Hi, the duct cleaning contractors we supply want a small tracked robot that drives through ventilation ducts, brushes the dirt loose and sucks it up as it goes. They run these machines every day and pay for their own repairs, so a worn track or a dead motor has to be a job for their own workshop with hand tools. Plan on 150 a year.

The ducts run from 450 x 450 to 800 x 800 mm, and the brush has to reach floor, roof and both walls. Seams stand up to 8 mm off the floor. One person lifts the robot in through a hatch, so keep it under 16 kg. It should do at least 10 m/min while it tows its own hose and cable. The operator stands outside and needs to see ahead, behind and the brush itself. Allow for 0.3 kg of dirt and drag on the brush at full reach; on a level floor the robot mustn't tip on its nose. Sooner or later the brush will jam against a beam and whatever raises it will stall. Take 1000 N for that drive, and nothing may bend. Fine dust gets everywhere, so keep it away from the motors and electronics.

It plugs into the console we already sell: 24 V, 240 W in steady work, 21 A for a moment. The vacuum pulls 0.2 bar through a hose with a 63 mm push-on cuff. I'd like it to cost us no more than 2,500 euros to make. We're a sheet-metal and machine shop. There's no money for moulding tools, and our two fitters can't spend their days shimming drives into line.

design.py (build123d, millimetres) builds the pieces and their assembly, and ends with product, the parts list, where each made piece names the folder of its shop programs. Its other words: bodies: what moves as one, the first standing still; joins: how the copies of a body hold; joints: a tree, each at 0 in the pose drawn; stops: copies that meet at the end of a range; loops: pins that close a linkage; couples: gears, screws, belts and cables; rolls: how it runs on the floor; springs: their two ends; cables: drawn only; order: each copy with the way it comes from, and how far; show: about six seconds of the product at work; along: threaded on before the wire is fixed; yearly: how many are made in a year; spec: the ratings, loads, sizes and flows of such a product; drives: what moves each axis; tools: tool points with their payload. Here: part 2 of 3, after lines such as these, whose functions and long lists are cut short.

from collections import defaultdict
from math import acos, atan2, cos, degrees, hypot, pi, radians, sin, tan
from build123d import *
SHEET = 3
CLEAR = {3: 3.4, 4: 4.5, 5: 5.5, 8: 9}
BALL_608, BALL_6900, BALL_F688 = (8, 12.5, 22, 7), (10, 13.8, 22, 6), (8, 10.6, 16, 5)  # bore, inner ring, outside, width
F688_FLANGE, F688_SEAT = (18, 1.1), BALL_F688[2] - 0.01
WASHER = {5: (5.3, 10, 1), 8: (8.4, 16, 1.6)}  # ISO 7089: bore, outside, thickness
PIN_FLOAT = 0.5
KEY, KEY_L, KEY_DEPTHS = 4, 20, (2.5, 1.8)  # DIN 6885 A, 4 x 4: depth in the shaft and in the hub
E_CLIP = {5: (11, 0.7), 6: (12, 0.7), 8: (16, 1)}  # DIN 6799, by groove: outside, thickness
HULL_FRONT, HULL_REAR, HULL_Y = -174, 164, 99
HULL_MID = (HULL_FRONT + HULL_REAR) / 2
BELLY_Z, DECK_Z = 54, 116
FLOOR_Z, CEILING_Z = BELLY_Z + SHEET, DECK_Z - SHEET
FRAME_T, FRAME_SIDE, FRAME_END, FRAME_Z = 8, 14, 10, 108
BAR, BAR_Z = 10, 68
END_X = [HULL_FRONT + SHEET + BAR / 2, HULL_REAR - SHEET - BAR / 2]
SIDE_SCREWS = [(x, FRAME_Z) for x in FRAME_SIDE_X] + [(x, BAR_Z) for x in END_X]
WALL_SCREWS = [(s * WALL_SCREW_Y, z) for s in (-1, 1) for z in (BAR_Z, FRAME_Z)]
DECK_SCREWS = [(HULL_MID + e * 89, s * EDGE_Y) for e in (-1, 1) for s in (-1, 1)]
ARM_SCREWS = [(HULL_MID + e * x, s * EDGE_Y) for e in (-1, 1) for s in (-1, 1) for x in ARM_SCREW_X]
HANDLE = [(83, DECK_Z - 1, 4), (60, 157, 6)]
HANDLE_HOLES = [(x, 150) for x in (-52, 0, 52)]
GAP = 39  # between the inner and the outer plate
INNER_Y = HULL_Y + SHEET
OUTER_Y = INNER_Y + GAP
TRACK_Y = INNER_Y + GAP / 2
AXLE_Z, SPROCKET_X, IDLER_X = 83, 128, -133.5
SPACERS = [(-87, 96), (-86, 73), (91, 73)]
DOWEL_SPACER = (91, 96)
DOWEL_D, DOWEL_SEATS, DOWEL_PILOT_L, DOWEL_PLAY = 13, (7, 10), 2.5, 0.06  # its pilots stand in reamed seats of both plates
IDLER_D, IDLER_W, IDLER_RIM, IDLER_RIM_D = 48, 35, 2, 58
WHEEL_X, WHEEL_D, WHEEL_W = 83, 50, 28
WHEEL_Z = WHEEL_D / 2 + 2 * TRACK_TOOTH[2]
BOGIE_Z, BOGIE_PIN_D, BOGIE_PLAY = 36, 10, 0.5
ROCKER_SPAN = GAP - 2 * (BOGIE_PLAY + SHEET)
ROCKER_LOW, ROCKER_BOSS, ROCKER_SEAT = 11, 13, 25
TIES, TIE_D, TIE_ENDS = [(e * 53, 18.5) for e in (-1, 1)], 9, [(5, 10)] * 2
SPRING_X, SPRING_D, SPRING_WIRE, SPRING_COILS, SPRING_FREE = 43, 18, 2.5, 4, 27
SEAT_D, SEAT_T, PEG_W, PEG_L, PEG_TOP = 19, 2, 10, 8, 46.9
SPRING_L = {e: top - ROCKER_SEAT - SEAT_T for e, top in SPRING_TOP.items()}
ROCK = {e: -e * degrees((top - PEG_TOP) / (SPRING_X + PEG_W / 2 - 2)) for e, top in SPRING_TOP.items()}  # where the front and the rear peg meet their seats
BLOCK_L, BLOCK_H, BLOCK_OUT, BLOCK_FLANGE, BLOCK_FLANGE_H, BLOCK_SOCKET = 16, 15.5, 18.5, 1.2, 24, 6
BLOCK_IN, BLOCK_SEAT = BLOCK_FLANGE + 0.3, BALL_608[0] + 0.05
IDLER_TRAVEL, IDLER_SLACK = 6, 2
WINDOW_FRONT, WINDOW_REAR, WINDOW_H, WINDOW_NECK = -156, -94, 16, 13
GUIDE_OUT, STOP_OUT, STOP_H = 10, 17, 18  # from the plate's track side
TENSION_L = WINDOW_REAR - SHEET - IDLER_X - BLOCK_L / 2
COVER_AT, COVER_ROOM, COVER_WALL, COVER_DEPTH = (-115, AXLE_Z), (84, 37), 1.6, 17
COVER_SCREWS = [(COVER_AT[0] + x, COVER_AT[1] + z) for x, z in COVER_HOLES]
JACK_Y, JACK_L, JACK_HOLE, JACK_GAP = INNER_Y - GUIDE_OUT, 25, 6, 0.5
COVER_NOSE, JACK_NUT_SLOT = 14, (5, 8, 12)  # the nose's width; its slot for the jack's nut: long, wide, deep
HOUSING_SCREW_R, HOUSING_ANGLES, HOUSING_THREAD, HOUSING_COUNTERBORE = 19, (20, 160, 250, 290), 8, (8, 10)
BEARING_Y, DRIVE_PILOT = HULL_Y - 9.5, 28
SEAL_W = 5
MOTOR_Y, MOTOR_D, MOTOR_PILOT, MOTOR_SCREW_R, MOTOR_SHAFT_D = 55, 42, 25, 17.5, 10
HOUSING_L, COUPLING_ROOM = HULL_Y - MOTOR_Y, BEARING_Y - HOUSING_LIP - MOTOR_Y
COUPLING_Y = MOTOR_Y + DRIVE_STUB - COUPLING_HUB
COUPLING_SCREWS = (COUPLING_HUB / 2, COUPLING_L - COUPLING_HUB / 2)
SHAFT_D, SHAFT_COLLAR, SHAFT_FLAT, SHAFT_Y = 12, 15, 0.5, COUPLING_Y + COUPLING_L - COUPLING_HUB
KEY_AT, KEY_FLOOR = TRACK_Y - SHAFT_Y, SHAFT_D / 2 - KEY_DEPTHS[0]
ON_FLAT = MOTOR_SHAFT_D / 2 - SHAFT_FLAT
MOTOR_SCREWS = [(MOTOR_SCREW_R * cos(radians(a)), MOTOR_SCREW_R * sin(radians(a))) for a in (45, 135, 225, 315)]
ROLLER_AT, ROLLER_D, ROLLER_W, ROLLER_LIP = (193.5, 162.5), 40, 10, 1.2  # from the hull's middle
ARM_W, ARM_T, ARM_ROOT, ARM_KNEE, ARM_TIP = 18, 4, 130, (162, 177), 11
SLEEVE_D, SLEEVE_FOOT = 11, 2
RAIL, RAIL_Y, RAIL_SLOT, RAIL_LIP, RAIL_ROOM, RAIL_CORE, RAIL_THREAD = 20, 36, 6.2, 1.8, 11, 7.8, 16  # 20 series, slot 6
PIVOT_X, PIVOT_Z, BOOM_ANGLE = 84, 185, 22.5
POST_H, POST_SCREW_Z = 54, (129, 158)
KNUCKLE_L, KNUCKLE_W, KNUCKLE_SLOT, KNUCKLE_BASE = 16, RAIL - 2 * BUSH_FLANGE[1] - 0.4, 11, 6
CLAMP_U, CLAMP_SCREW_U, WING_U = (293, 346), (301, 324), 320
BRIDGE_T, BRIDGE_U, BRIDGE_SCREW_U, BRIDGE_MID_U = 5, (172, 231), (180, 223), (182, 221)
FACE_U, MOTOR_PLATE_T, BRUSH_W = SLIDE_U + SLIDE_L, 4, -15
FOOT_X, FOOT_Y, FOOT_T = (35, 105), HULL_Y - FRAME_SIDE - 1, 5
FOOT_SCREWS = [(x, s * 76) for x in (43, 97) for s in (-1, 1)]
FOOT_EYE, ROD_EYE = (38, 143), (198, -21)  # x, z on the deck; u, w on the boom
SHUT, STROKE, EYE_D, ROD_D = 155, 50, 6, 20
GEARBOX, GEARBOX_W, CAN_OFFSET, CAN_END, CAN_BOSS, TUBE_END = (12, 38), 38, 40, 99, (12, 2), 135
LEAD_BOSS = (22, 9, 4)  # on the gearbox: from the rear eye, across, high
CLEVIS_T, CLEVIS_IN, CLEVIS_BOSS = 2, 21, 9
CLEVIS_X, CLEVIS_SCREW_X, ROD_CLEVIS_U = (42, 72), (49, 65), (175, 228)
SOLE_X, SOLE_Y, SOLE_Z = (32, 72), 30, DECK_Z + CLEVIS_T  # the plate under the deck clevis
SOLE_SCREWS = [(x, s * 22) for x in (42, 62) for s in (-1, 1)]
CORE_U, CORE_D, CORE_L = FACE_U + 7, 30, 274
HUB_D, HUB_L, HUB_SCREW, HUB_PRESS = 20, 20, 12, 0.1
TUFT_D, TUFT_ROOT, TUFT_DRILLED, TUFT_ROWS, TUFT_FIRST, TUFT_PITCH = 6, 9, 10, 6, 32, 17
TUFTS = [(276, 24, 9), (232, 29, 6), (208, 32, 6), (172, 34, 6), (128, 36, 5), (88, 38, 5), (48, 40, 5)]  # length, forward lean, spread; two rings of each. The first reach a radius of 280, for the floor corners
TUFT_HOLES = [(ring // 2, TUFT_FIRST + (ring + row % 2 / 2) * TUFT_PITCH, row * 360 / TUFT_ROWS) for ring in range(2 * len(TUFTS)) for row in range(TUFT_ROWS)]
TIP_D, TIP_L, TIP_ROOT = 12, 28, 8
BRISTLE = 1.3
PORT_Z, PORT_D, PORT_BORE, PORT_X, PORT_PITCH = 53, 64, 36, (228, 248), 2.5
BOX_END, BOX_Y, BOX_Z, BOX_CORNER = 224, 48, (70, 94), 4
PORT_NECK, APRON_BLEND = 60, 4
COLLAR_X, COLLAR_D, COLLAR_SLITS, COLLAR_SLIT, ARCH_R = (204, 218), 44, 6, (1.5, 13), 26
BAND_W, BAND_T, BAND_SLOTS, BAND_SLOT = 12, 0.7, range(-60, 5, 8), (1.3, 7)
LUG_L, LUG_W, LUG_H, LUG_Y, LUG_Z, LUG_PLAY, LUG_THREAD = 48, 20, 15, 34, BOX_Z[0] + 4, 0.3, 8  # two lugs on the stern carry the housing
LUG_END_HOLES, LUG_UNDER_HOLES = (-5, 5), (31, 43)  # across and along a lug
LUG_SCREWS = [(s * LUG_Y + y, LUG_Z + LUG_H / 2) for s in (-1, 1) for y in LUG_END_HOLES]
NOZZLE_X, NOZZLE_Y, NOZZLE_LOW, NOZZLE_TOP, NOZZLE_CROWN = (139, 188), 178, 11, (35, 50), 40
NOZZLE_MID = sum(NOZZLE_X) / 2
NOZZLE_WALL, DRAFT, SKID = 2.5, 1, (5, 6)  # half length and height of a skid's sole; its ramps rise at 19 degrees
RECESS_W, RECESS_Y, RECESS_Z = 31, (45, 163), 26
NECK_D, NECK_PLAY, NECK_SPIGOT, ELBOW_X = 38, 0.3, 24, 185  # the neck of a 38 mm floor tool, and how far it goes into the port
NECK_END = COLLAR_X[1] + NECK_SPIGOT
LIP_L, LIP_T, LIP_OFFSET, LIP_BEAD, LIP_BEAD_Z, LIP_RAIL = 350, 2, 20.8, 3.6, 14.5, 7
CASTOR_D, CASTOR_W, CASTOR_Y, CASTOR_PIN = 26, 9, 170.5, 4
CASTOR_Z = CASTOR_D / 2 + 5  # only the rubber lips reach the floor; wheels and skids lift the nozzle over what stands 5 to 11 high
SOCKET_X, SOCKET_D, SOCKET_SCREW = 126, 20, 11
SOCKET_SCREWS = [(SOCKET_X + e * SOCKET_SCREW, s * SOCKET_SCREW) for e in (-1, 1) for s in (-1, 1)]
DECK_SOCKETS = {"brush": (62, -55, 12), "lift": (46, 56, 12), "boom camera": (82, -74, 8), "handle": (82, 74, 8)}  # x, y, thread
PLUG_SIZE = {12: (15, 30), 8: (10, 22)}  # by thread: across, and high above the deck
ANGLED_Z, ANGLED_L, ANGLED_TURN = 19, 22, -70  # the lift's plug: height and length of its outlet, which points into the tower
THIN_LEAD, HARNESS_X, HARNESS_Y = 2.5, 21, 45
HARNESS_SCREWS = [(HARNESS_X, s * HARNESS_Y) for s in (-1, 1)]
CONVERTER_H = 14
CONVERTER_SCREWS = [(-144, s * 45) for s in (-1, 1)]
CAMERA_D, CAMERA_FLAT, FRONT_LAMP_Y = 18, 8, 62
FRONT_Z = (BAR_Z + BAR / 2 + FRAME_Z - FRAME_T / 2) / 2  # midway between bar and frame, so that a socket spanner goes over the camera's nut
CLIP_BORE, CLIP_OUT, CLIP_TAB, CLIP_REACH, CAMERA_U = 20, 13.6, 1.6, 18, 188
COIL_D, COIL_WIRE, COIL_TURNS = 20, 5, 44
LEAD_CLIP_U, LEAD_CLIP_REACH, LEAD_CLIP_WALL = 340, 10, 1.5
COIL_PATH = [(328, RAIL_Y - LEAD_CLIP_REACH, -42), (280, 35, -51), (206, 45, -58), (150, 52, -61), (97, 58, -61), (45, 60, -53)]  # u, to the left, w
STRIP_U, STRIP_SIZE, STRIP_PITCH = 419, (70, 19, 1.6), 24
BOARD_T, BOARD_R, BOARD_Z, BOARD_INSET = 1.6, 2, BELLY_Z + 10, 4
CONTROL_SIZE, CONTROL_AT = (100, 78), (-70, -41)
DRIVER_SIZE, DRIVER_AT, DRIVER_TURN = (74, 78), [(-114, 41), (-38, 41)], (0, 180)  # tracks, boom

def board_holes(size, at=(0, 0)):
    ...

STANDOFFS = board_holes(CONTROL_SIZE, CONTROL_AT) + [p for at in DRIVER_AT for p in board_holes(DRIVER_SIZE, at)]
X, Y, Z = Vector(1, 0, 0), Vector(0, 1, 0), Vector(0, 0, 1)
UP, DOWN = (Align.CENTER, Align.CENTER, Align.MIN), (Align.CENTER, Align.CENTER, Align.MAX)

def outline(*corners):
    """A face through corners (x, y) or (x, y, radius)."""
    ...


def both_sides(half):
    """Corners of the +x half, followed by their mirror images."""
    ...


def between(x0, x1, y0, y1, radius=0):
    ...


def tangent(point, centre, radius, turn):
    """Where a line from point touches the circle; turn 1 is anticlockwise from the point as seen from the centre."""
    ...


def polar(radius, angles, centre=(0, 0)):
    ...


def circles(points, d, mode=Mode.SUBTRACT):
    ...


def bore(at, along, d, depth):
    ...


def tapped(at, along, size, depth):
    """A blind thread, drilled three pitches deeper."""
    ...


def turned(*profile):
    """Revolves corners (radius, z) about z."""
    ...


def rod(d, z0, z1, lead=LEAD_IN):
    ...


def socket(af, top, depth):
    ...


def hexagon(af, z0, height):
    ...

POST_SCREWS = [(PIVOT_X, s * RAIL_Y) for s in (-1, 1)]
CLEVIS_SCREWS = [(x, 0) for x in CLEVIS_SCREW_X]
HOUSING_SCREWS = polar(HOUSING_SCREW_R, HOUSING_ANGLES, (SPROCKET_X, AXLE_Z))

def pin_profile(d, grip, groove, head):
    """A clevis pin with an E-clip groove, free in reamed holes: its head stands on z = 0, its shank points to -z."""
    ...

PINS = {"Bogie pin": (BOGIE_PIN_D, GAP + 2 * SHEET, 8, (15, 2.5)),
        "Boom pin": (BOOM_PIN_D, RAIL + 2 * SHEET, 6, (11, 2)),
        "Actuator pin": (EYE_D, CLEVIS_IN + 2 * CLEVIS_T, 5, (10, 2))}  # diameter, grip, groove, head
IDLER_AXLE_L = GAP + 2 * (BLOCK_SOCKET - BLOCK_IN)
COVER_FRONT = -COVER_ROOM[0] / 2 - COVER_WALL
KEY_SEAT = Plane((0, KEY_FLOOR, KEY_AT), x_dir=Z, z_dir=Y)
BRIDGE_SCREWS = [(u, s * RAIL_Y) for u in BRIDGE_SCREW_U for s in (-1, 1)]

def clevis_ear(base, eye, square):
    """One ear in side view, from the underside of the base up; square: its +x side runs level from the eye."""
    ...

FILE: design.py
def clevis(base, eye, square, screws):
    inner, outer, top = CLEVIS_IN / 2, CLEVIS_IN / 2 + CLEVIS_T, eye[1] + CLEVIS_BOSS + 1
    with BuildPart() as part:
        with BuildSketch(Plane.YZ.offset(eye[0])):
            add(outline((outer, top), (outer, 0, 2 * CLEVIS_T), (-outer, 0, 2 * CLEVIS_T), (-outer, top), (-inner, top), (-inner, CLEVIS_T, CLEVIS_T), (inner, CLEVIS_T, CLEVIS_T), (inner, top)))
        extrude(amount=2 * (base[1] - base[0]), both=True)
        extrude(Plane.XZ * clevis_ear(base, eye, square), outer + 1, both=True, mode=Mode.INTERSECT)
        for x in screws:
            bore((x, 0, 0), Z, CLEAR[5], CLEVIS_T)
    return part.part


DECK_CLEVIS = (CLEVIS_X, (FOOT_EYE[0], FOOT_EYE[1] - SOLE_Z), True, CLEVIS_SCREW_X)
ROD_CLEVIS = (ROD_CLEVIS_U, (ROD_EYE[0], RAIL / 2 - ROD_EYE[1]), False, BRIDGE_MID_U)


def make_deck_clevis():
    return clevis(*DECK_CLEVIS)


def make_clevis_plate():
    with BuildPart() as plate:
        with BuildSketch():
            add(between(*SOLE_X, -SOLE_Y, SOLE_Y, 1.5))
            circles(CLEVIS_SCREWS, CLEAR[5])
            circles(SOLE_SCREWS, CLEAR[4])
        extrude(amount=CLEVIS_T)
    return plate.part


def make_rod_clevis():
    return clevis(*ROD_CLEVIS)


def make_actuator_pin():
    with BuildPart() as pin:
        turned(*pin_profile(*PINS["Actuator pin"]))
    return pin.part


def make_actuator():
    """Rear eye at the origin, rod along +x, motor above it."""
    with BuildPart() as case:
        for x0, x1, width in ((GEARBOX[0], GEARBOX[1] - 6, GEARBOX_W), (GEARBOX[1] - 6, GEARBOX[1] - 5, GEARBOX_W - 1), (GEARBOX[1] - 5, GEARBOX[1], GEARBOX_W)):
            with BuildSketch(Plane.YZ.offset(x0)):
                with Locations((0, CAN_OFFSET / 2)):
                    RectangleRounded(width, CAN_OFFSET + width, width / 2 - 5)
            extrude(amount=x1 - x0)
        for x0, x1, width in ((GEARBOX[1], TUBE_END - 7, 29), (TUBE_END - 7, TUBE_END, 30)):
            with BuildSketch(Plane.YZ.offset(x0)):
                RectangleRounded(width, width + 4, 10)
            extrude(amount=x1 - x0)
        with Locations(Plane((-8, 0, 0), z_dir=X)):
            Cylinder(ROD_D / 2, GEARBOX[0] + 8, align=UP)
        with Locations((LEAD_BOSS[0], 0, CAN_OFFSET + GEARBOX_W / 2)):
            Cylinder(LEAD_BOSS[1] / 2, LEAD_BOSS[2], align=UP)
        for y, z in [(s * 11, z) for s in (-1, 1) for z in (-10, CAN_OFFSET / 2, CAN_OFFSET + 10)]:  # sunk screws of the gearbox's cover
            bore((GEARBOX[0], y, z), X, 6, 2)
        bore((GEARBOX[1], 0, CAN_OFFSET), -X, CAN_BOSS[0], CAN_BOSS[1] + 0.5)
        bore((TUBE_END, 0, 0), -X, ROD_D + 0.1, TUBE_END - 50)
        bore((0, -ROD_D / 2, 0), Y, EYE_D + 0.05, ROD_D)
    return case.part


def make_actuator_motor():
    with BuildPart() as can:
        with Locations(Plane((GEARBOX[1], 0, CAN_OFFSET), z_dir=X)):
            Cylinder(GEARBOX_W / 2 - 1, CAN_END - GEARBOX[1], align=UP)
            with Locations((0, 0, -CAN_BOSS[1])):  # bearing bosses at both ends
                Cylinder(CAN_BOSS[0] / 2, CAN_END - GEARBOX[1] + 2 * CAN_BOSS[1], align=UP)
    return can.part


def make_actuator_rod():
    with BuildPart() as part:
        with Locations(Plane((8, 0, 0), z_dir=-X)):
            Cylinder(ROD_D / 2, SHUT - 50 + 8, align=UP)
        chamfer(part.edges().filter_by(GeomType.CIRCLE).sort_by(Axis.X)[-1], 1.5)
        bore((0, -ROD_D / 2, 0), Y, EYE_D + 0.05, ROD_D)
    return part.part


# ================================================================ brush
def tuft_seat(kind, z, angle):
    """The mouth of a tuft's hole; its z leans forward as the tuft does."""
    return Rot(0, 0, angle) * Pos(CORE_D / 2, 0, z) * Rot(0, 90 - TUFTS[kind][1], 0)


def make_brush_core():
    r = CORE_D / 2
    with BuildPart() as core:
        rod(CORE_D, 0, CORE_L, 1)
        bore((0, 0, 0), Z, HUB_D, HUB_L)
        bore((0, 0, CORE_L), -Z, TIP_D, TIP_ROOT)
        bore((0, r, HUB_SCREW), -Y, CLEAR[5], r)
        with Locations(*[tuft_seat(*hole) for hole in TUFT_HOLES]):
            Cylinder(TUFT_D / 2, 2 * TUFT_DRILLED, mode=Mode.SUBTRACT)
            with Locations((0, 0, -TUFT_DRILLED)):
                Cone(0, TUFT_D / 2, 0.3 * TUFT_D, align=DOWN, mode=Mode.SUBTRACT)
    return core.part


def make_brush_hub():
    with BuildPart() as hub:
        rod(HUB_D + HUB_PRESS, 0, HUB_L)
        Hole(MOTOR_SHAFT_D / 2)
        bore((0, 0, HUB_SCREW), Y, 5, HUB_D)
    return hub.part


def bristles(rods):
    """Adds square rods, each (start, way, length)."""
    add([Plane(start, x_dir=Y.cross(way), z_dir=way) * Pos(-BRISTLE / 2, -BRISTLE / 2) * Solid.make_box(BRISTLE, BRISTLE, length) for start, way, length in rods])


def tuft(length, lean, spread):
    """Straight filament, its root below z = 0; three fans of seven bristles open round the core."""
    mouth, neck, fan, core = 4, 14, 8, Axis((0, 0, 0), (-cos(radians(lean)), 0, sin(radians(lean))))
    with BuildPart() as part:
        with Locations((0, 0, mouth)):
            Cylinder(TUFT_D / 2, TUFT_ROOT + mouth, align=DOWN)
        with BuildSketch(Plane.XY.offset(mouth)):
            Circle(TUFT_D / 2)
        with BuildSketch(Plane.XY.offset(neck)):
            RectangleRounded(7.5, 16, 2)
        loft()
        ways = []
        for layer in (-1, 0, 1):
            for k in range(-3, 4):
                across, ahead = (k + layer / 3) * fan, radians(layer * spread)
                start, way = [v.rotate(core, across) for v in (Vector(2 * layer, 0, neck - 1), Vector(sin(ahead), 0, cos(ahead)))]
                ways.append((start, way, (length - neck) * (1 - 0.035 * ((3 * k + layer) % 4))))
        bristles(ways)
    return part.part


def make_tip_tuft():
    with BuildPart() as part:
        Cylinder(TIP_D / 2 + 0.04, TIP_ROOT, align=DOWN)
        Cone(TIP_D / 2, TIP_D / 2 + 3, 8, align=UP)
        roots = [p for radius, count in ((2.2, 5), (4.6, 10), (7, 14)) for p in polar(radius, [k * 360 / count for k in range(count)])]
        bristles([((x, y, 7), Vector(x, y, 24).normalized(), TIP_L - 7) for x, y in roots])
    return part.part


# ================================================================ suction
PORT = Plane((0, 0, PORT_Z), x_dir=Y, z_dir=X)


def along_port(d, x0, x1, mode=Mode.ADD):
    with Locations(PORT.offset(x0)):
        Cylinder(d / 2, x1 - x0, align=UP, mode=mode)


def make_housing_lug():
    """Its end on x = 0 is screwed to the stern; the hose housing is screwed to its underside, on z = 0"""
    with BuildPart() as lug:
        extrude(between(0, LUG_L, -LUG_W / 2, LUG_W / 2), LUG_H)
        for y in LUG_END_HOLES:
            tapped((0, y, LUG_H / 2), X, 4, LUG_THREAD)
        for x in LUG_UNDER_HOLES:
            tapped((x, 0, 0), Z, 4, LUG_THREAD)
    return lug.part


def make_hose_housing():
    """Slides onto the two lugs. An apron as wide as the box carries the port, and the nozzle's neck goes through a slit collar deep into that.

    With the tracks' whole pull of 80 N on one end of the nozzle, it bears 8 MPa along its layers and 10 across them."""
    r, p, (low, top), apron = PORT_D / 2, PORT_PITCH, BOX_Z, COLLAR_X[1]
    shoulder = (BOX_Y - BOX_CORNER, low)
    with BuildPart() as housing:
        with BuildSketch(Plane.YZ.offset(apron - APRON_BLEND)):
            add(outline(*both_sides([tangent(shoulder, (0, PORT_Z), PORT_NECK / 2, -1), shoulder])))
            circles([(0, PORT_Z)], PORT_NECK, Mode.ADD)
        extrude(amount=BOX_END - apron + APRON_BLEND)
        extrude(Plane.XZ * outline((HULL_REAR, 0), (apron, 0), (apron, low, APRON_BLEND), (HULL_REAR, low)), BOX_Y, both=True, mode=Mode.SUBTRACT)
        with BuildSketch(Plane.XY.offset(low)):
            add(outline((HULL_REAR, -BOX_Y), (BOX_END, -BOX_Y, BOX_CORNER), (BOX_END, BOX_Y, BOX_CORNER), (HULL_REAR, BOX_Y)))
        extrude(amount=top - low)
        fillet([e for e in housing.edges().group_by(Axis.Z)[-1] if e.center().X > HULL_REAR + 1], 3)
        along_port(2 * ARCH_R, HULL_REAR, apron, Mode.SUBTRACT)
        along_port(PORT_NECK, BOX_END, PORT_X[0])
        along_port(COLLAR_D, *COLLAR_X)
        with BuildSketch(PORT.offset(COLLAR_X[0])):
            with PolarLocations(NECK_D / 2, COLLAR_SLITS):
                Rectangle(2 * (COLLAR_D - NECK_D), COLLAR_SLIT[0])
        extrude(amount=COLLAR_SLIT[1], mode=Mode.SUBTRACT)
        crests = [c for k in range(7) for z in [PORT_X[0] + 2 + k * p] for c in ((r, z + 0.2), (r - 1.2, z + p / 2), (r, z + p - 0.2))]
        revolve(Plane((0, 0, PORT_Z), x_dir=Y, z_dir=-Z) * outline((0, PORT_X[0]), (PORT_NECK / 2, PORT_X[0]), *crests, (r, PORT_X[1]), (0, PORT_X[1])), Axis((0, 0, PORT_Z), X))
        along_port(PORT_BORE, NECK_END, PORT_X[1], Mode.SUBTRACT)
        along_port(NECK_D, *COLLAR_X, Mode.SUBTRACT)
        along_port(NECK_D + NECK_PLAY, apron, NECK_END, Mode.SUBTRACT)
        chamfer(housing.edges().filter_by(GeomType.CIRCLE).filter_by(lambda e: abs(e.radius - PORT_BORE / 2) < 0.01).sort_by(Axis.X)[0], 1)
        with BuildSketch(Plane.YZ.offset(HULL_REAR)):  # sockets of the lugs
            with Locations(*[(s * LUG_Y, LUG_Z) for s in (-1, 1)]):
                Rectangle(LUG_W + 4 * LUG_PLAY, LUG_H + LUG_PLAY, align=(Align.CENTER, Align.MIN))
        extrude(amount=LUG_L + 1, mode=Mode.SUBTRACT)
        chamfer([e for mouth in housing.faces().sort_by(Axis.X)[0].inner_wires() for e in mouth.edges()], 1)
        for s in (-1, 1):
            for x in LUG_UNDER_HOLES:
                bore((HULL_REAR + x, s * LUG_Y, low), Z, CLEAR[4], LUG_Z - low)
    return housing.part


def nozzle_recess(s, grown):
    with BuildPart() as recess:
        with BuildSketch(Plane.XY.offset(RECESS_Z - grown)):
            add(between(NOZZLE_MID - RECESS_W / 2 - grown, NOZZLE_MID + RECESS_W / 2 + grown, s * (RECESS_Y[0] - grown), s * (RECESS_Y[1] + grown), 2 + grown))
        extrude(amount=NOZZLE_TOP[1], taper=-DRAFT)
        fillet(recess.edges().group_by(Axis.Z)[0], 1 + grown)
    return recess.part


def nozzle_solid(inset):
    """The nozzle's body and elbow, filled, so far under their skin."""
    with BuildPart() as body:
        with BuildSketch(Plane.XY.offset(NOZZLE_LOW)):
            add(between(NOZZLE_X[0] + inset, NOZZLE_X[1] - inset, inset - NOZZLE_Y, NOZZLE_Y - inset, 5 - inset))
        extrude(amount=NOZZLE_TOP[1], taper=DRAFT)
        roof = outline(*both_sides([(NOZZLE_Y, 0), (NOZZLE_Y, NOZZLE_TOP[0] - inset), (NOZZLE_CROWN, NOZZLE_TOP[1] - inset)]))
        extrude(Plane.YZ * roof, BOX_END, mode=Mode.INTERSECT)
        fillet([e for e in body.edges() if e.bounding_box().min.Z > NOZZLE_TOP[0] - inset - 1 and abs(abs(e.center().Y) - NOZZLE_CROWN) > 0.1], 3.5 - inset)
        for s in (-1, 1):
            add(nozzle_recess(s, inset), mode=Mode.SUBTRACT)
        r, skirt = NECK_D / 2 - inset, NECK_D / 4
        with BuildSketch(Plane.YZ.offset(ELBOW_X)):
            with BuildLine():
                Polyline((0, PORT_Z + r), (0, PORT_Z - skirt), (r + skirt * tan(radians(DRAFT)), PORT_Z - skirt), (r, PORT_Z))
                RadiusArc((r, PORT_Z), (0, PORT_Z + r), -r)
            make_face()
        revolve(axis=Axis((ELBOW_X, 0, 0), Z), revolution_arc=180)
    return body.part


def lip_section(play=0):
    with BuildSketch() as section:
        add(between(-(LIP_T + play) / 2, (LIP_T + play) / 2, 0, LIP_BEAD_Z))
        circles([(0, LIP_BEAD_Z)], LIP_BEAD, Mode.ADD)
    return section.sketch


def make_floor_nozzle():
    wall, inner = NOZZLE_WALL, LIP_OFFSET - LIP_T / 2 - 0.5
    with BuildPart() as nozzle:
        add(nozzle_solid(0))
        along_port(NECK_D, ELBOW_X, NECK_END)
        add(nozzle_solid(wall).solids(), mode=Mode.SUBTRACT)
        along_port(NECK_D - 2 * wall, ELBOW_X, NECK_END, Mode.SUBTRACT)
        for s in (-1, 1):
            with Locations((NOZZLE_MID + s * LIP_OFFSET, 0, NOZZLE_LOW)):  # a rail takes the lip's bead, from the end
                Box(LIP_RAIL, 2 * NOZZLE_Y - 2 * wall, LIP_RAIL, align=UP)
            with BuildSketch(Plane((NOZZLE_MID, s * (RECESS_Y[1] + wall / 2), 0), x_dir=X, z_dir=-Y)):  # a cross wall ends the suction channel, carries the wheel's pin, and is a skid both ways
                add(outline(*both_sides([(*SKID, 10), (inner, NOZZLE_LOW), (LIP_OFFSET + 2, NOZZLE_LOW), (LIP_OFFSET + 2, NOZZLE_TOP[0] - 0.5)])))
            extrude(amount=wall / 2 - 0.2, both=True)
            with Locations(Plane((NOZZLE_MID, s * CASTOR_Y, CASTOR_Z), z_dir=Y)):
                Cylinder(CASTOR_PIN / 2, CASTOR_W + 4)
        for e in (-1, 1):
            extrude(Pos(NOZZLE_MID + e * LIP_OFFSET, 0, 0) * (Plane.XZ * lip_section(0.2)), NOZZLE_Y, both=True, mode=Mode.SUBTRACT)
    return nozzle.part


def make_nozzle_lip():
    """Along y, standing on the floor."""
    with BuildPart() as lip:
        extrude(Plane.XZ * lip_section(), LIP_L / 2, both=True)
        with BuildSketch(Plane.YZ):
            with GridLocations(40, 0, 8, 1):  # air notches
                RectangleRounded(8, 8, 2)
        extrude(amount=LIP_T, both=True, mode=Mode.SUBTRACT)
    return lip.part


def make_rear_nozzle_lip():
    with BuildPart() as lip:
        extrude(Plane.XZ * lip_section(), LIP_L / 2, both=True)
    return lip.part


def make_nozzle_wheel():
    with BuildPart() as wheel:
        rod(CASTOR_D, -CASTOR_W / 2, CASTOR_W / 2, 1)
        Hole(CASTOR_PIN / 2 + 0.1)
    return wheel.part


def make_hose_clamp():
    """Its band, 0.7 thick; run out of the worm, it opens."""
    r = COLLAR_D / 2
    with BuildPart() as band:
        turned((r, 0), (r + BAND_T, 0), (r + BAND_T, BAND_W), (r, BAND_W))
        with Locations(*[Rot(0, 0, angle) * Pos(r, 0, BAND_W / 2) for angle in BAND_SLOTS]):  # the worm's slots
            Box(4 * BAND_T, *BAND_SLOT, mode=Mode.SUBTRACT)
    return band.part


def make_hose_clamp_worm():
    r = COLLAR_D / 2
    with BuildPart() as worm:
        with Locations((0, -r - 4.5, BAND_W / 2)):
            Box(16, 9, BAND_W - 1)
            with Locations(Plane.YZ.offset(8)):
                Cylinder(3.8, 6, align=UP)
        Hole(r + BAND_T)
    return worm.part


# ================================================================ electrics
def circuit_board(size):
    with BuildPart() as board:
        with BuildSketch():
            RectangleRounded(*size, BOARD_R)
            circles(board_holes(size), 3.2)
        extrude(amount=BOARD_T)
    return board.part


def make_control_board():
    return circuit_board(CONTROL_SIZE)


def make_driver_board():
    return circuit_board(DRIVER_SIZE)


def make_converter():
    with BuildPart() as converter:
        with BuildSketch():
            RectangleRounded(28, 72, 3)
        extrude(amount=-CONVERTER_H)
        with BuildSketch():
            SlotOverall(102, 14, rotation=90)
            circles([(0, y) for _, y in CONVERTER_SCREWS], CLEAR[4])
        extrude(amount=-3)
    return converter.part


def make_tether_socket():
    """Its flange lies under the deck, below z = 0."""
    r = SOCKET_D / 2
    with BuildPart() as plug:
        turned((0, -14), (r - 1, -14), (r - 1, -3), (r, -3), (r, 6), (r - 0.6, 6.5), (r, 7), (r, 13), (r - 1.5, 13), (r - 1.5, 4), (0, 4))
        with BuildSketch():
            RectangleRounded(30, 30, 3)
            circles([(x - SOCKET_X, y) for x, y in SOCKET_SCREWS], 3)
        extrude(amount=-4)
        with Locations(*[(x, y, 4) for x, y in polar(5.8, range(18, 360, 36)) + polar(2.2, range(45, 360, 90))]):
            Cylinder(0.75, 7, align=UP)
        with Locations((r - 1.5, 0, 4)):
            Box(2, 2, 9, align=UP)  # key
    return plug.part


def deck_socket(size):
    """Its flange and seal lie on z = 0, and its thread goes through the deck into the doubler."""
    r = size / 2
    with BuildPart() as part:
        rod(size, -SHEET - FOOT_T, 8)
        turned((0, 0), (r + 2, 0), (r + 2, 2), (0, 2))
        bore((0, 0, 8), -Z, size - 2.5, 5)
        with Locations((r - 1.25, 0, 3)):
            Box(1.5, 1.5, 4.5, align=UP)  # key
    return part.part


def lead_plug(size):
    """Its ring screws onto a socket that stands on z = 0."""
    r, top = PLUG_SIZE[size][0] / 2, PLUG_SIZE[size][1]
    with BuildPart() as part:
        turned((size / 2, 3), (r, 3), (r, 11), (r - 1, 11), (r - 1, top - 7), (r - 2.5, top), (0, top), (0, 8), (size / 2, 8))
    return part.part


def make_angled_plug():
    """An M12 plug whose lead leaves along +x"""
    r = PLUG_SIZE[12][0] / 2
    with BuildPart() as part:
        turned((6, 3), (r, 3), (r, 11), (r - 1, 11), (r - 1, ANGLED_Z + r - 1, 3), (0, ANGLED_Z + r - 1), (0, 8), (6, 8))
        with Locations(Plane((0, 0, ANGLED_Z), z_dir=X)):
            Cylinder(r - 3, ANGLED_L, align=UP)
    return part.part


def camera_eye(z):
    """A lens in a ring of eight LEDs."""
    turned((0, z), (3.5, z), (3, z + 1), (0, z + 1.5))
    with Locations(*[(x, y, z) for x, y in polar(6, range(0, 360, 45))]):
        Cylinder(1.3, 0.8, align=UP)


def make_front_camera():
    r = CAMERA_D / 2
    with BuildPart() as camera:
        turned((0, -22), (r, -22), (r, 0), (r + 2.5, 0), (r + 2.5, 2), (r + 1, 4), (r - 1, 4), (r - 1, 3), (0, 3))
        extrude(between(CAMERA_FLAT, CAMERA_D, -r, r), -22, mode=Mode.SUBTRACT)
        camera_eye(3)
    return camera.part


def make_camera_nut():
    with BuildPart() as nut:
        hexagon(22, 0, 4)
        Hole(CAMERA_D / 2)
    return nut.part


def make_front_lamp():
    with BuildPart() as lamp:
        turned((0, -16), (5, -16), (5, 0), (9, 0), (9, 4), (8, 5), (6.5, 5), (5, 6.5), (0, 7.5))
    return lamp.part


BULLET_L, BULLET_TAIL = 24, 5  # the case, and the boss and cord grip behind it


def bullet_case(*face):
    r, end = CLIP_BORE / 2, BULLET_L / 2
    turned((0, -end - BULLET_TAIL), (2.2, -end - BULLET_TAIL), (2.8, -end - 1.5), (6, -end - 1.5), (6.5, -end), (r - 2, -end), (r, 2 - end), (r, end), (r - 1.5, end), (r - 1.5, end - 1.5), *face)


def make_bullet_lamp():
    with BuildPart() as lamp:
        bullet_case((4, BULLET_L / 2 - 0.5), (0, BULLET_L / 2))
    return lamp.part


def make_bullet_camera():
    with BuildPart() as camera:
        bullet_case((0, BULLET_L / 2 - 1.5))
        camera_eye(BULLET_L / 2 - 1.5)
    return camera.part


def make_brush_lamp():
    """Six LEDs on an aluminium board, which the rail cools."""
    with BuildPart() as lamp:
        with BuildSketch():
            RectangleRounded(*STRIP_SIZE[:2], 1)
            circles([(e * STRIP_PITCH / 2, 0) for e in (-1, 1)], CLEAR[5])
        extrude(amount=STRIP_SIZE[2])
        with Locations((0, 0, STRIP_SIZE[2])), GridLocations(STRIP_PITCH, 10, 3, 2):
            Cylinder(4, 2.5, align=UP)
            Cone(3, 1.5, 4.5, align=UP)
    return lamp.part


def make_clip_band():
    """What it holds lies along z; its tab lies on x = -CLIP_OUT and points to +y."""
    r = CLIP_BORE / 2 + 2
    with BuildPart() as band:
        Cylinder(r + 0.8, 12)
        with BuildSketch(Plane.YZ.offset(-CLIP_OUT)):
            add(outline((0, -6), (CLIP_REACH + 6, -6, 5), (CLIP_REACH + 6, 6, 5), (0, 6)))
            circles([(CLIP_REACH, 0)], CLEAR[5])
        extrude(amount=CLIP_TAB)
        Hole(r)
    return band.part


def make_clip_liner():
    r = CLIP_BORE / 2
    with BuildPart() as liner:
        turned((r, -8), (r + 3, -8), (r + 3, -6), (r + 2, -6), (r + 2, 6), (r + 3, 6), (r + 3, 8), (r, 8))
    return liner.part


def coil_points():
    """Where the coiled lead's wire passes its top and its bottom, from the boom to the deck, in the boom's frame."""
    spine, halves = Edge.make_spline([Vector(p) for p in COIL_PATH]), 2 * COIL_TURNS
    tops = [(spine % (k / halves)).cross(Z).cross(spine % (k / halves)).normalized() for k in range(halves + 1)]
    return [spine @ (k / halves) + top * ((-1) ** k * (COIL_D - COIL_WIRE) / 2) for k, top in enumerate(tops)]


def make_coiled_lead():
    points = coil_points()
    arcs, way = [], (points[1] - points[0]).cross(points[2] - points[0]).normalized()
    for start, end in zip(points, points[1:]):
        arcs.append(Edge.make_tangent_arc(start, way, end))
        way = arcs[-1] % 1
    with BuildPart() as lead:
        with BuildSketch(Plane(points[0], z_dir=arcs[0] % 0)):
            Circle(COIL_WIRE / 2)
        sweep(path=Wire(arcs), clean=False)
    return lead.part


def make_lead_clip():
    """Its doubled tab lies on z = 0, with the screw at the origin; the cord runs along x."""
    r, wall = COIL_WIRE / 2, LEAD_CLIP_WALL
    with BuildPart() as clip:
        with BuildSketch(Plane.YZ):
            add(between(-5, LEAD_CLIP_REACH, 0, 2 * wall))
            circles([(LEAD_CLIP_REACH, r + wall)], 2 * (r + wall), Mode.ADD)
            circles([(LEAD_CLIP_REACH, r + wall)], 2 * r)
        extrude(amount=5, both=True)
        bore((0, 0, 0), Z, CLEAR[5], 2 * wall)
    return clip.part


TIE_ROOM = (SHEET + THIN_LEAD, HANDLE[1][1] - HANDLE_HOLES[1][1] - 2.4)  # round the handle's top bar and one lead


def make_cable_tie():
    wide, high = TIE_ROOM
    with BuildPart() as tie:
        with BuildSketch():
            add(between(-1, wide + 1, -high - 1, 1, 1))
            add(between(0, wide, -high, 0), mode=Mode.SUBTRACT)
        extrude(amount=1.25, both=True)
        with Locations((wide / 2, 2, 0)):
            Box(4.5, 3.5, 4.5)
    return tie.part


# ================================================================ standard parts
def button_screw(d, length):
    head, high, key = {3: (5.7, 1.65, 2), 4: (7.6, 2.2, 2.5), 5: (9.5, 2.75, 3), 8: (14, 4.4, 5)}[d]
    with BuildPart() as screw:
        with BuildSketch(Plane.XZ):
            with BuildLine():
                Polyline((0.2 * head, high), (0, high), (0, -length), (0.38 * d, -length), (d / 2, 0.12 * d - length), (d / 2, 0), (head / 2, 0), (head / 2, 0.15 * high))
                ThreePointArc((head / 2, 0.15 * high), (0.38 * head, 0.66 * high), (0.2 * head, high))
            make_face()
        revolve(axis=Axis.Z)
        socket(key, high, 0.6 * high)
    return screw.part


def cap_screw(length):
    """ISO 4762, M5."""
    with BuildPart() as screw:
        rod(5, -length, 1)
        turned((0, 0), (4.25, 0), (4.25, 4.5), (3.85, 5), (0, 5))
        socket(4, 5, 2.5)
    return screw.part


def set_screw(d, length):
    with BuildPart() as screw:
        turned((0, -length), (0.38 * d, -length), (d / 2, 0.12 * d - length), (d / 2, 0), (0, 0))
        socket(d / 2, 0, 0.39 * min(length, 2 * d))
    return screw.part


def nut(d, af, height, insert=0):
    with BuildPart() as part:
        hexagon(af, 0, height)
        if insert:
            turned((0, height), (0.47 * af, height), (0.4 * af, height + insert), (0, height + insert))
        Hole(d / 2)
    return part.part


def make_wing_nut():
    with BuildPart() as part:
        Cone(5, 4, 6.5, align=UP)
        for e in (-1, 1):
            extrude(Plane.XZ * outline((e * 3, 2.3), (e * 5, 2.3), (e * 12.5, 9, 2), (e * 12.5, 13, 2), (e * 8, 13, 2), (e * 3, 6.5)), 1, both=True)
        Hole(2.5)
    return part.part


def ring(inside, outside, z0, z1):
    with BuildPart() as part:
        turned((inside / 2, z0), (outside / 2, z0), (outside / 2, z1), (inside / 2, z1))
    return part.part


def washer(size):
    inside, outside, thick = WASHER[size]
    return ring(inside, outside, 0, thick)


def e_clip(groove):
    outside, thick = E_CLIP[groove]
    with BuildPart() as clip:
        with BuildSketch():
            Circle(outside / 2)
            Circle(groove / 2, mode=Mode.SUBTRACT)
            add(between(0, outside, -0.42 * groove, 0.42 * groove), mode=Mode.SUBTRACT)
        extrude(amount=thick)
    return clip.part


def inner_ring(size):
    return ring(size[0], size[1], 0, size[3])


def outer_ring(size, flange=None):
    """With its seals, which lie 0.3 behind the faces."""
    inside, r, width = size[1] / 2 + 0.05, size[2] / 2, size[3]
    rim = [(flange[0] / 2, 0), (flange[0] / 2, flange[1]), (r, flange[1])] if flange else [(r, 0)]
    with BuildPart() as part:
        turned((inside, 0.3), (r - 1.4, 0.3), (r - 1.4, 0), *rim, (r, width), (r - 1.4, width), (r - 1.4, width - 0.3), (inside, width - 0.3))
    return part.part


# ================================================================ where each copy lies, and how it gets there
PLACES, BODIES, JOINS, ORDER = defaultdict(list), defaultdict(list), [], []
JOINTS, STOPS, COUPLES, SPRINGS, DRIVES, WHEELS = [], [], [], [], [], []
SIDES = {-1: "left", 1: "right"}


def at(point, z=Z, x=None):
    return Location(Plane(point, x_dir=x, z_dir=z))


def upright(s, near, thick=SHEET):
    """A plate drawn in x and z that lies on side s, from near outward."""
    return at((0, s * near + (s > 0) * thick, 0), -Y, X)


def place(name, where, body="hull"):
    PLACES[name].append(where)
    BODIES[body].append(f"{name}-{len(PLACES[name])}")
    return BODIES[body][-1]


def put(steps, copies, way=None, travel=0, **more):
    steps.append({"put": copies, **({"from": list(way), "travel": travel} if way is not None else {}), **more})


def fit(steps, name, wheres, way=None, travel=0, body="hull", **more):
    """Places copies of a piece in one step; gives the name of a single one, or the names of several."""
    copies = [place(name, where, body) for where in (wheres if isinstance(wheres, list) else [wheres])]
    put(steps, copies, way, travel, **more)
    return copies if isinstance(wheres, list) else copies[0]


def screw_name(d, length):
    """Thread lock also seals a screw against dust; it would crack ASA, so the two sizes that meet the printed pieces are bought with a nylon patch."""
    return f"Button screw M{d}x{length}, " + ("nylon patch" if (d, length) in ((3, 20), (4, 10)) else "thread lock")


def set_name(length):
    return f"Set screw M5x{length}, thread lock"


def screw(steps, d, length, points, way, body="hull"):
    return fit(steps, screw_name(d, length), [at(p, way) for p in points], way, length + 1, body)


def group(steps, name, inner, way=None, travel=0):
    steps.append({"group": name, "steps": inner})
    put(steps, [f"@{name}"], way, travel)

def bearing(steps, size, where, way, travel, shaft, seat):
    """shaft, seat: (copy, body) that carry its inner and its outer ring."""
    rings = [place(f"Bearing {size} inner ring", where, shaft[1]), place(f"Bearing {size} outer ring", where, seat[1])]
    put(steps, rings, way, travel)
    JOINS.append([rings[1], seat[0], "press"])
    return rings[0]


def pin(steps, name, head, way, body="hull"):
    _, grip, groove, _ = PINS[name]
    where = at(head, way, X)
    copy = fit(steps, name, where, way, grip + 5, body)
    clip = fit(steps, f"E-clip {groove}", where * Pos(0, 0, -grip - PIN_FLOAT - 0.025 - E_CLIP[groove][1]), -X, E_CLIP[groove][0], body)
    JOINS.append([clip, copy, "snap"])


def hinge(name, on, point, axis, **more):
    JOINTS.append({"name": name, "type": "hinge", "on": on, "moves": name, "at": list(point), "axis": list(axis), **more})


def wheel_set(name, axle_name, length, width, x, z, s, carrier, body):
    """A wheel on two bearings and its axle, built aside."""
    steps, mid = [], at((x, s * TRACK_Y, z), s * Y, X)
    wheel = fit(steps, name, mid, body=body)
    axle = fit(steps, axle_name, mid * Pos(0, 0, -length / 2), s * Y, length, carrier)
    for e in (-1, 1):
        where = at((x, s * TRACK_Y + e * (width / 2 - BALL_608[3]), z), e * Y, X)
        JOINS.append([bearing(steps, "608", where, e * Y, 15, (axle, carrier), (wheel, body)), axle, "press"])
        if name == "Road wheel":  # keeps the bearing in the wheel; at the idler the blocks' flanges do
            fit(steps, "Washer M8", where * Pos(0, 0, BALL_608[3]), e * Y, 5, carrier)
    hinge(body, carrier, mid.position, -Y)
    return steps, wheel


def side_plate(name, s, out):
    """A track plate with its spring stop, springs, rocker and tensioner; out points away from the track."""
    steps, side = [], SIDES[s]
    face = s * TRACK_Y + out.Y * GAP / 2
    plate = fit(steps, name, upright(s, min(abs(face), abs(face + out.Y * SHEET))))
    stop = fit(steps, "Spring stop", at((WINDOW_REAR - SHEET, face, AXLE_Z), X, out.cross(X)), out, 10)
    JOINS.append([stop, plate, "weld"])  # TIG fillet
    feet = {e: Vector(e * SPRING_X, face - out.Y * BOGIE_PLAY / 2, ROCKER_SEAT + SEAT_T) for e in (-1, 1)}
    seats = fit(steps, "Spring seat", [at(p + Z * SPRING_L[e], Z, out.cross(Z)) for e, p in feet.items()], -Z, 40)
    for e, kind in ((-1, "Front bogie spring"), (1, "Bogie spring")):
        SPRINGS.append({"copy": fit(steps, kind, at(feet[e]), -Z, 40), "from": [f"{side} bogie", list(feet[e])], "to": ["hull", list(feet[e] + Z * SPRING_L[e])]})
    fit(steps, "Spring seat", [at(p - Z * SEAT_T, Z, Z.cross(out)) for p in feet.values()], -Z, 20, f"{side} bogie")
    rocker = fit(steps, "Rocker", upright(s, abs(face - out.Y * (BOGIE_PLAY + SHEET / 2)) - SHEET / 2), -Z, 45, f"{side} bogie")
    JOINS.append([fit(steps, "Bogie bush", at((0, face + out.Y * SHEET, BOGIE_Z), -out), -out, 10), plate, "press"])
    slide, guide = f"{side} tensioner", Vector(IDLER_X + BLOCK_L / 2, face + out.Y * GUIDE_OUT, AXLE_Z)
    block = fit(steps, "Tension block", at((IDLER_X, face - out.Y * BLOCK_IN, AXLE_Z), out, X), -out, 20, slide)
    later = []
    spring = place("Tension spring", at(guide, X))
    put(later, [spring, place("Spring sleeve", at(guide, X), slide)], out, 15)  # the sleeve centres the spring on its screw
    SPRINGS.append({"copy": spring, "from": [slide, list(guide)], "to": ["hull", list(guide + X * TENSION_L)]})
    head = fit(later, "Guide screw", at((WINDOW_REAR + IDLER_SLACK, guide.Y, AXLE_Z), X), X, 56, slide)
    fit(later, "Nut M5", at(guide - X * BLOCK_L, -X, Z), -X, 7, slide)  # locks the guide screw
    return steps, dict(plate=plate, stop=stop, seats=seats, rocker=rocker, block=block, head=head, later=later)


# ---------------------------------------------------------------- hull
INNER = {}
for s, side in SIDES.items():
    steps, INNER[s] = side_plate("Inner plate", s, -s * Y)
    fit(steps, "Track spacer", [at((x, s * INNER_Y, z), s * Y) for x, z in SPACERS], s * Y, 10)
    fit(steps, "Dowel spacer", at((DOWEL_SPACER[0], s * (INNER_Y - DOWEL_PILOT_L), DOWEL_SPACER[1]), s * Y), s * Y, 10)
    screw(steps, 5, 12, [(x, s * HULL_Y, z) for x, z in (*SPACERS, DOWEL_SPACER)], -s * Y)
    steps += INNER[s]["later"]
    inner = []
    cover = fit(inner, "Tensioner cover", at((COVER_AT[0], s * HULL_Y, COVER_AT[1]), -s * Y, X))
    fit(inner, "Nut M5", at((COVER_AT[0] + COVER_FRONT - JACK_NUT_SLOT[0], s * JACK_Y, AXLE_Z), X, Y), s * Y, 15)
    group(steps, f"{side} tensioner cover", inner, -s * Y, COVER_DEPTH)
    JOINS.append([cover, INNER[s]["plate"], "glue"])  # bedded in silicone
    screw(steps, 3, 20, [(x, s * (HULL_Y - COVER_DEPTH), z) for x, z in COVER_SCREWS], -s * Y)
    if s < 0:
        group(ORDER, "left wall", steps)
        fit(ORDER, "Cross bar", [Pos(x, 0, BAR_Z) for x in END_X], Y, 30)
        fit(ORDER, "Deck frame", Pos(0, 0, FRAME_Z), Y, 30)
        steps = []
        tub = fit(steps, "Hull tub", Location())
        JOINS += [[copy, tub, "press"] for copy in fit(steps, "Standoff", [Pos(x, y, BELLY_Z) for x, y in STANDOFFS], -Z, 12)]
        group(ORDER, "tub", steps, Y, 2 * HULL_Y + 5)
    else:
        group(ORDER, "right wall", steps, Y, 30)
    screw(ORDER, 4, 12, [(x, s * INNER_Y, z) for x, z in SIDE_SCREWS], s * Y)
    JOINS.append([tub, INNER[s]["plate"], "glue"])  # a bead of silicone seals the seams of tub, frame and plate; the screws carry the load

for x, way in ((HULL_FRONT, -X), (HULL_REAR, X)):
    screw(ORDER, 4, 12, [(x, y, z) for y, z in WALL_SCREWS], way)
LAMPS = [Vector(HULL_FRONT, s * FRONT_LAMP_Y, FRONT_Z) for s in SIDES]
fit(ORDER, "Front camera", at((HULL_FRONT, 0, FRONT_Z), -X, -Z), -X, 25)
fit(ORDER, "Camera nut", at((HULL_FRONT + SHEET, 0, FRONT_Z), X, Y), X, 30)
fit(ORDER, "Front lamp", [at(p, -X) for p in LAMPS], -X, 18)
fit(ORDER, "Lamp nut", [at(p + X * SHEET, X, Y) for p in LAMPS], X, 30)
fit(ORDER, "Jack screw, nylon patch", [at((HULL_FRONT - JACK_GAP, s * JACK_Y, AXLE_Z), -X) for s in SIDES], -X, JACK_L + 1)  # backed off; silicone seals the cover's nose to the wall
fit(ORDER, "Housing lug", [Pos(HULL_REAR, s * LUG_Y, LUG_Z) for s in SIDES], X, 10)
fit(ORDER, screw_name(4, 10), [at((HULL_REAR - SHEET, y, z), -X) for y, z in LUG_SCREWS], -X, 30)

# ---------------------------------------------------------------- tracks and their drives
for s, side in SIDES.items():
    out, track, bogie, slide = s * Y, f"{side} track", f"{side} bogie", f"{side} tensioner"
    axis = at((SPROCKET_X, s * SHAFT_Y, AXLE_Z), out, -s * X)
    steps, face, coupling = [], axis * Pos(0, 0, MOTOR_Y - SHAFT_Y), axis * Pos(0, 0, COUPLING_Y - SHAFT_Y)
    motor = [place("Drive motor", at(face.position, out, -X)), place("Drive motor shaft", face, track)]
    put(steps, motor)
    on_motor, on_shaft = [coupling * at((0, ON_FLAT + 8, z), Y) for z in COUPLING_SCREWS]
    fit(steps, "Coupling", coupling, out, 15, track)
    fit(steps, set_name(8), on_motor, Z, 10, track)
    inner = []
    housing = fit(inner, "Bearing housing", face)
    inner_bearing = bearing(inner, "6900", at((SPROCKET_X, s * BEARING_Y, AXLE_Z), out), out, 15, (None, track), (housing, "hull"))
    JOINS.append([fit(inner, "Shaft seal", at((SPROCKET_X, s * (INNER_Y - 0.5 - SEAL_W), AXLE_Z), out), out, 8), housing, "press"])
    group(steps, f"{side} bearing housing", inner, out, COUPLING_ROOM)
    screw(steps, 4, 40, [(SPROCKET_X + x, s * (HULL_Y - HOUSING_COUNTERBORE[1]), AXLE_Z + z) for x, z in MOTOR_SCREWS], out)
    ORDER.append({"group": f"{side} drive", "steps": steps})
    put(ORDER, [f"@{side} drive"], path=[list(out * -(SHEET + FRAME_SIDE + 1)), [0, 0, 70]])
    screw(ORDER, 3, 10, [(x, s * INNER_Y, z) for x, z in HOUSING_SCREWS], out)

    steps = []
    shaft = fit(steps, "Drive shaft", axis, body=track)
    fit(steps, "Key", axis * Location(KEY_SEAT), Z, 5, track)
    group(ORDER, f"{side} shaft", steps, out, 45)
    JOINS.append([inner_bearing, shaft, "press"])
    fit(ORDER, set_name(8), on_shaft, Z, 20, track)

    mid = axis * Pos(0, 0, KEY_AT)
    sprocket = fit(ORDER, "Sprocket", mid, out, 45, track)
    fit(ORDER, set_name(8), mid * at((0, KEY_FLOOR + KEY + 8, 0), Y), Z, 25, track)

    steps, idler = wheel_set("Idler", "Idler axle", IDLER_AXLE_L, IDLER_W, IDLER_X, AXLE_Z, s, slide, f"{side} idler")
    group(ORDER, f"{side} idler", steps, out, 45)
    # With the idler jacked back to its stop, the endless track of 744 goes over the sprocket's flange and the idler's rim (a loop of 732).
    # Only then do the road wheels go in, their ribs past its teeth (738). The jack is backed off once the outer plate is on. Laid on by hand
    belt_track = fit(ORDER, "Track", upright(s, TRACK_Y, 0), in_place="wound")
    wheels = {}
    for e, end in ((-1, "front"), (1, "rear")):
        steps, wheels[f"{side} {end} wheel"] = wheel_set("Road wheel", "Wheel axle", ROCKER_SPAN, WHEEL_W, e * WHEEL_X, WHEEL_Z, s, bogie, f"{side} {end} wheel")
        group(ORDER, f"{side} {end} wheel", steps, out, 45)
    fit(ORDER, "Rocker tie", [at((x, s * (TRACK_Y - ROCKER_SPAN / 2), z), out) for x, z in TIES], out, 45, bogie)
    rocker_holes = TIES + [(e * WHEEL_X, WHEEL_Z) for e in (-1, 1)]
    screw(ORDER, 5, 12, [(x, s * (INNER_Y + BOGIE_PLAY), z) for x, z in rocker_holes], -out, bogie)

    steps, outer = side_plate("Outer plate", s, out)
    JOINS.append([bearing(steps, "F688", at((SPROCKET_X, s * (OUTER_Y - F688_FLANGE[1]), AXLE_Z), out), -out, 8, (shaft, track), (outer["plate"], "hull")), shaft, "press"])
    group(ORDER, f"{side} outer plate", steps, out, 25)
    pin(ORDER, "Bogie pin", (0, s * (OUTER_Y + SHEET), BOGIE_Z), out)  # no spring bears on it; it dowels the plates before the screws go in
    screw(ORDER, 8, 16, [(x, s * (OUTER_Y + SHEET), z) for x, z in (*SPACERS, DOWEL_SPACER)], out)
    ORDER += outer["later"]
    screw(ORDER, 5, 12, [(x, s * (OUTER_Y - BOGIE_PLAY), z) for x, z in rocker_holes], out, bogie)

    hinge(track, "hull", mid.position, -Y)
    hinge(bogie, "hull", (0, s * TRACK_Y, BOGIE_Z), Y, range=[ROCK[1], ROCK[-1]], lifted=True)  # its whole travel under the hull, on uneven ground; on a level floor the nozzle's wheels end the nose-up rock at 1.8 degrees
    JOINTS.append({"name": slide, "type": "slide", "on": "hull", "moves": slide, "at": [IDLER_X, s * TRACK_Y, AXLE_Z], "axis": [1, 0, 0], "range": [-IDLER_SLACK, IDLER_TRAVEL]})
    STOPS += [{"joint": slide, "at": -IDLER_SLACK, "between": [outer["head"], outer["stop"]]}, {"joint": slide, "at": IDLER_TRAVEL, "between": [outer["block"], outer["plate"]]},
              {"joint": bogie, "at": ROCK[-1], "between": [outer["rocker"], outer["seats"][0]]}, {"joint": bogie, "at": ROCK[1], "between": [outer["rocker"], outer["seats"][1]]}]
    COUPLES += [{"follows": body, "drive": track, "between": [wheel, sprocket], "belt": belt_track} for body, wheel in {f"{side} idler": idler, **wheels}.items()]  # smooth, on the teeth's tips
    WHEELS += [[body, wheel] for body, wheel in wheels.items()]
    DRIVES.append({"joint": track, "by": motor, "rated": 3, "peak": 6, "speed": 390})  # 65 rpm, 11.4 m/min

# ---------------------------------------------------------------- boards
CONTROL_PLACE, DRIVER_PLACES = Pos(*CONTROL_AT, BOARD_Z), [Pos(*p, BOARD_Z) * Rot(0, 0, turn) for p, turn in zip(DRIVER_AT, DRIVER_TURN)]
fit(ORDER, "Control board", CONTROL_PLACE, Z, 60)
fit(ORDER, "Driver board", DRIVER_PLACES, Z, 60)
screw(ORDER, 3, 8, [(x, y, BOARD_Z + BOARD_T) for x, y in STANDOFFS], Z)

# ---------------------------------------------------------------- deck and tower
BOOM = Pos(PIVOT_X, 0, PIVOT_Z) * Rot(0, BOOM_ANGLE, 0) * Rot(0, 0, 180)  # its x is u, its y points to the left, its z is w
U, LEFT, W = Plane(BOOM).x_dir, Plane(BOOM).y_dir, Plane(BOOM).z_dir


def on_boom(u, left, w):
    return (BOOM * Pos(u, left, w)).position


def t_nuts(steps, points, face, along, travel, body="hull"):
    return fit(steps, "T-nut", [at(p, face, along) for p in points], along, travel, body)


deck = []
fit(deck, "Deck", Pos(0, 0, CEILING_Z))
fit(deck, "Tower doubler", Pos(0, 0, CEILING_Z - FOOT_T), -Z, 10)
screw(deck, 4, 8, [(x, y, DECK_Z) for x, y in FOOT_SCREWS], Z)
for x, y, size in DECK_SOCKETS.values():
    fit(deck, f"Deck socket {size}", Pos(x, y, DECK_Z), Z, 10)
fit(deck, "Lead clip", [at((HARNESS_X, s * HARNESS_Y, CEILING_Z), -Z, -s * X) for s in SIDES], -Z, 10)
fit(deck, "Clevis plate", Pos(0, 0, DECK_Z), Z, 10)
screw(deck, 4, 10, [(x, y, SOLE_Z) for x, y in SOLE_SCREWS], Z)
fit(deck, "Deck clevis", Pos(0, 0, SOLE_Z), Z, 10)
screw(deck, 5, 12, [(x, y, SOLE_Z + CLEVIS_T) for x, y in CLEVIS_SCREWS], Z)
fit(deck, "Tether socket", Pos(SOCKET_X, 0, CEILING_Z), -Z, 15)
screw(deck, 3, 8, [(x, y, DECK_Z) for x, y in SOCKET_SCREWS], Z)
fit(deck, "Converter", Pos(CONVERTER_SCREWS[0][0], 0, CEILING_Z), -Z, 10)
screw(deck, 4, 12, [(x, y, DECK_Z) for x, y in CONVERTER_SCREWS + HARNESS_SCREWS], Z)
fit(deck, "Lock nut M4", [at((x, y, CEILING_Z - 3), -Z) for x, y in CONVERTER_SCREWS + HARNESS_SCREWS], -Z, 6)
tower = []  # screwed up on a flat plate, with a mandrel through all four cheeks; the back plate keeps the posts from twisting
for s, side in SIDES.items():
    steps = []
    fit(steps, "Tower post", Pos(PIVOT_X, s * RAIL_Y, DECK_Z))
    for face in (X, -Y, Y):
        t_nuts(steps, [Vector(PIVOT_X, s * RAIL_Y, z) + face * (RAIL / 2) for z in POST_SCREW_Z], face, Z, POST_H)
    for e in (-1, 1):
        fit(steps, "Tower cheek", Pos(PIVOT_X, s * RAIL_Y, 0) * upright(e, RAIL / 2), e * Y, 10)
        screw(steps, 5, 8, [(PIVOT_X, s * RAIL_Y + e * (RAIL / 2 + SHEET), z) for z in POST_SCREW_Z], e * Y)
    group(tower, f"{side} post", steps, Z, 10)
fit(tower, "Tower back", at((PIVOT_X + RAIL / 2, 0, 0), X, Y), X, 10)
eye, *backs = [Vector(PIVOT_X + RAIL / 2 + SHEET, s * RAIL_Y, z) for s in SIDES for z in POST_SCREW_Z[::-1]]
screw(tower, 5, 8, backs, X)
fit(tower, "Eye bolt", at(eye, X, Z), X, 10)
group(deck, "tower", tower, Z, 10)
fit(deck, "Post screw, thread lock", [at((x, y, CEILING_Z - FOOT_T), -Z) for x, y in POST_SCREWS], -Z, 21)
FOOT, TIP = Vector(FOOT_EYE[0], 0, FOOT_EYE[1]), on_boom(ROD_EYE[0], 0, ROD_EYE[1])
THRUST, EYES = (TIP - FOOT).normalized(), (TIP - FOOT).length
ACTUATOR = at(FOOT, THRUST.cross(LEFT), THRUST)
actuator = [place("Lift actuator", ACTUATOR, "actuator"), place("Lift actuator rod", ACTUATOR * Pos(EYES, 0, 0), "rod")]
put(deck, [*actuator, place("Lift actuator motor", ACTUATOR, "actuator")], W, 120)
pin(deck, "Actuator pin", FOOT + Y * (CLEVIS_IN / 2 + CLEVIS_T), Y)
fit(ORDER, "Deck gasket", Pos(0, 0, FRAME_Z + FRAME_T / 2), Z, 50)
fit(ORDER, "Washer M5", [Pos(x, y, FRAME_Z + FRAME_T / 2) for x, y in DECK_SCREWS + ARM_SCREWS], Z, 5)
group(ORDER, "deck", deck, Z, 65)
screw(ORDER, 5, 12, [(x, y, DECK_Z) for x, y in DECK_SCREWS], Z)

for e, end in ((-1, "front"), (1, "rear")):
    for s, side in SIDES.items():
        steps, body, top = [], f"{side} {end} roller", DECK_Z + ARM_T
        foot = Vector(HULL_MID + e * ROLLER_AT[0], s * ROLLER_AT[1], top)
        roller = fit(steps, "Guide roller", at(foot + Z * (SLEEVE_FOOT - ROLLER_LIP)), body=body)
        bearing(steps, "608", at(foot + Z * SLEEVE_FOOT), Z, 10, (None, "hull"), (roller, body))
        fit(steps, "Roller sleeve", at(foot), -Z, 12)
        fit(steps, "Guide arm", at((HULL_MID, 0, DECK_Z if e == s else top), e * s * Z, e * X), -Z, 10)
        screw(steps, 5, 20, [foot + Z * (SLEEVE_FOOT + BALL_608[3])], Z)
        fit(steps, "Lock nut M5", at(foot - Z * ARM_T, -Z), -Z, 9)
        group(ORDER, f"{side} {end} guide", steps, Z, 20)
        hinge(body, "hull", foot, Z)
screw(ORDER, 5, 16, [(x, y, DECK_Z + ARM_T) for x, y in ARM_SCREWS], Z)

# ---------------------------------------------------------------- boom
for s, side in SIDES.items():
    steps, left = [], -s * RAIL_Y
    fit(steps, "Main rail", BOOM * Pos(0, left, 0), body="boom")
    t_nuts(steps, [on_boom(u, left, RAIL / 2) for u in BRIDGE_SCREW_U], W, U, 180, "boom")
    t_nuts(steps, [on_boom(u, left - s * RAIL / 2, 0) for u in (*CLAMP_SCREW_U, *[CAMERA_U] * (s < 0))], s * Y, U, 180, "boom")
    inner, pivot = [], Vector(PIVOT_X, s * RAIL_Y, PIVOT_Z)
    knuckle = fit(inner, "Knuckle", at(pivot, Y, U), body="boom")
    for e in (-1, 1):
        JOINS.append([fit(inner, "Boom bush", at(pivot + Y * (e * KNUCKLE_W / 2), -e * Y), e * Y, 6, "boom"), knuckle, "press"])
    group(steps, f"{side} knuckle", inner, -U, 10)
    screw(steps, 5, 20, [on_boom(KNUCKLE_L - KNUCKLE_BASE, left, 0)], -U, "boom")
    group(ORDER, f"{side} main rail", steps, W, 30)
    pin(ORDER, "Boom pin", pivot + Y * (s * (RAIL / 2 + SHEET)), s * Y)

steps = []
fit(steps, "Bridge plate", BOOM * Pos(0, 0, RAIL / 2), body="boom")
fit(steps, "Rod clevis", BOOM * Pos(0, 0, RAIL / 2) * Rot(180, 0, 0), -W, 10, "boom")
screw(steps, 5, 14, [on_boom(u, 0, RAIL / 2 + BRIDGE_T) for u in BRIDGE_MID_U], W, "boom")
fit(steps, "Lock nut M5", [at(on_boom(u, 0, RAIL / 2 - CLEVIS_T), -W, U) for u in BRIDGE_MID_U], -W, 9, "boom")
group(ORDER, "bridge", steps, W, 50)
screw(ORDER, 5, 10, [on_boom(u, left, RAIL / 2 + BRIDGE_T) for u, left in BRIDGE_SCREWS], W, "boom")
pin(ORDER, "Actuator pin", TIP + Y * (CLEVIS_IN / 2 + CLEVIS_T), Y, "boom")

steps, face = [], at(on_boom(FACE_U, 0, BRUSH_W), U, LEFT)
fit(steps, "Motor plate", face, body="extension")
brush_motor = [place("Brush motor", face, "extension"), place("Brush motor shaft", face * Rot(0, 0, -90), "brush")]
put(steps, brush_motor, -U, 30)
screw(steps, 4, 10, [(face * Pos(x, y, MOTOR_PLATE_T)).position for x, y in MOTOR_SCREWS], U, "extension")
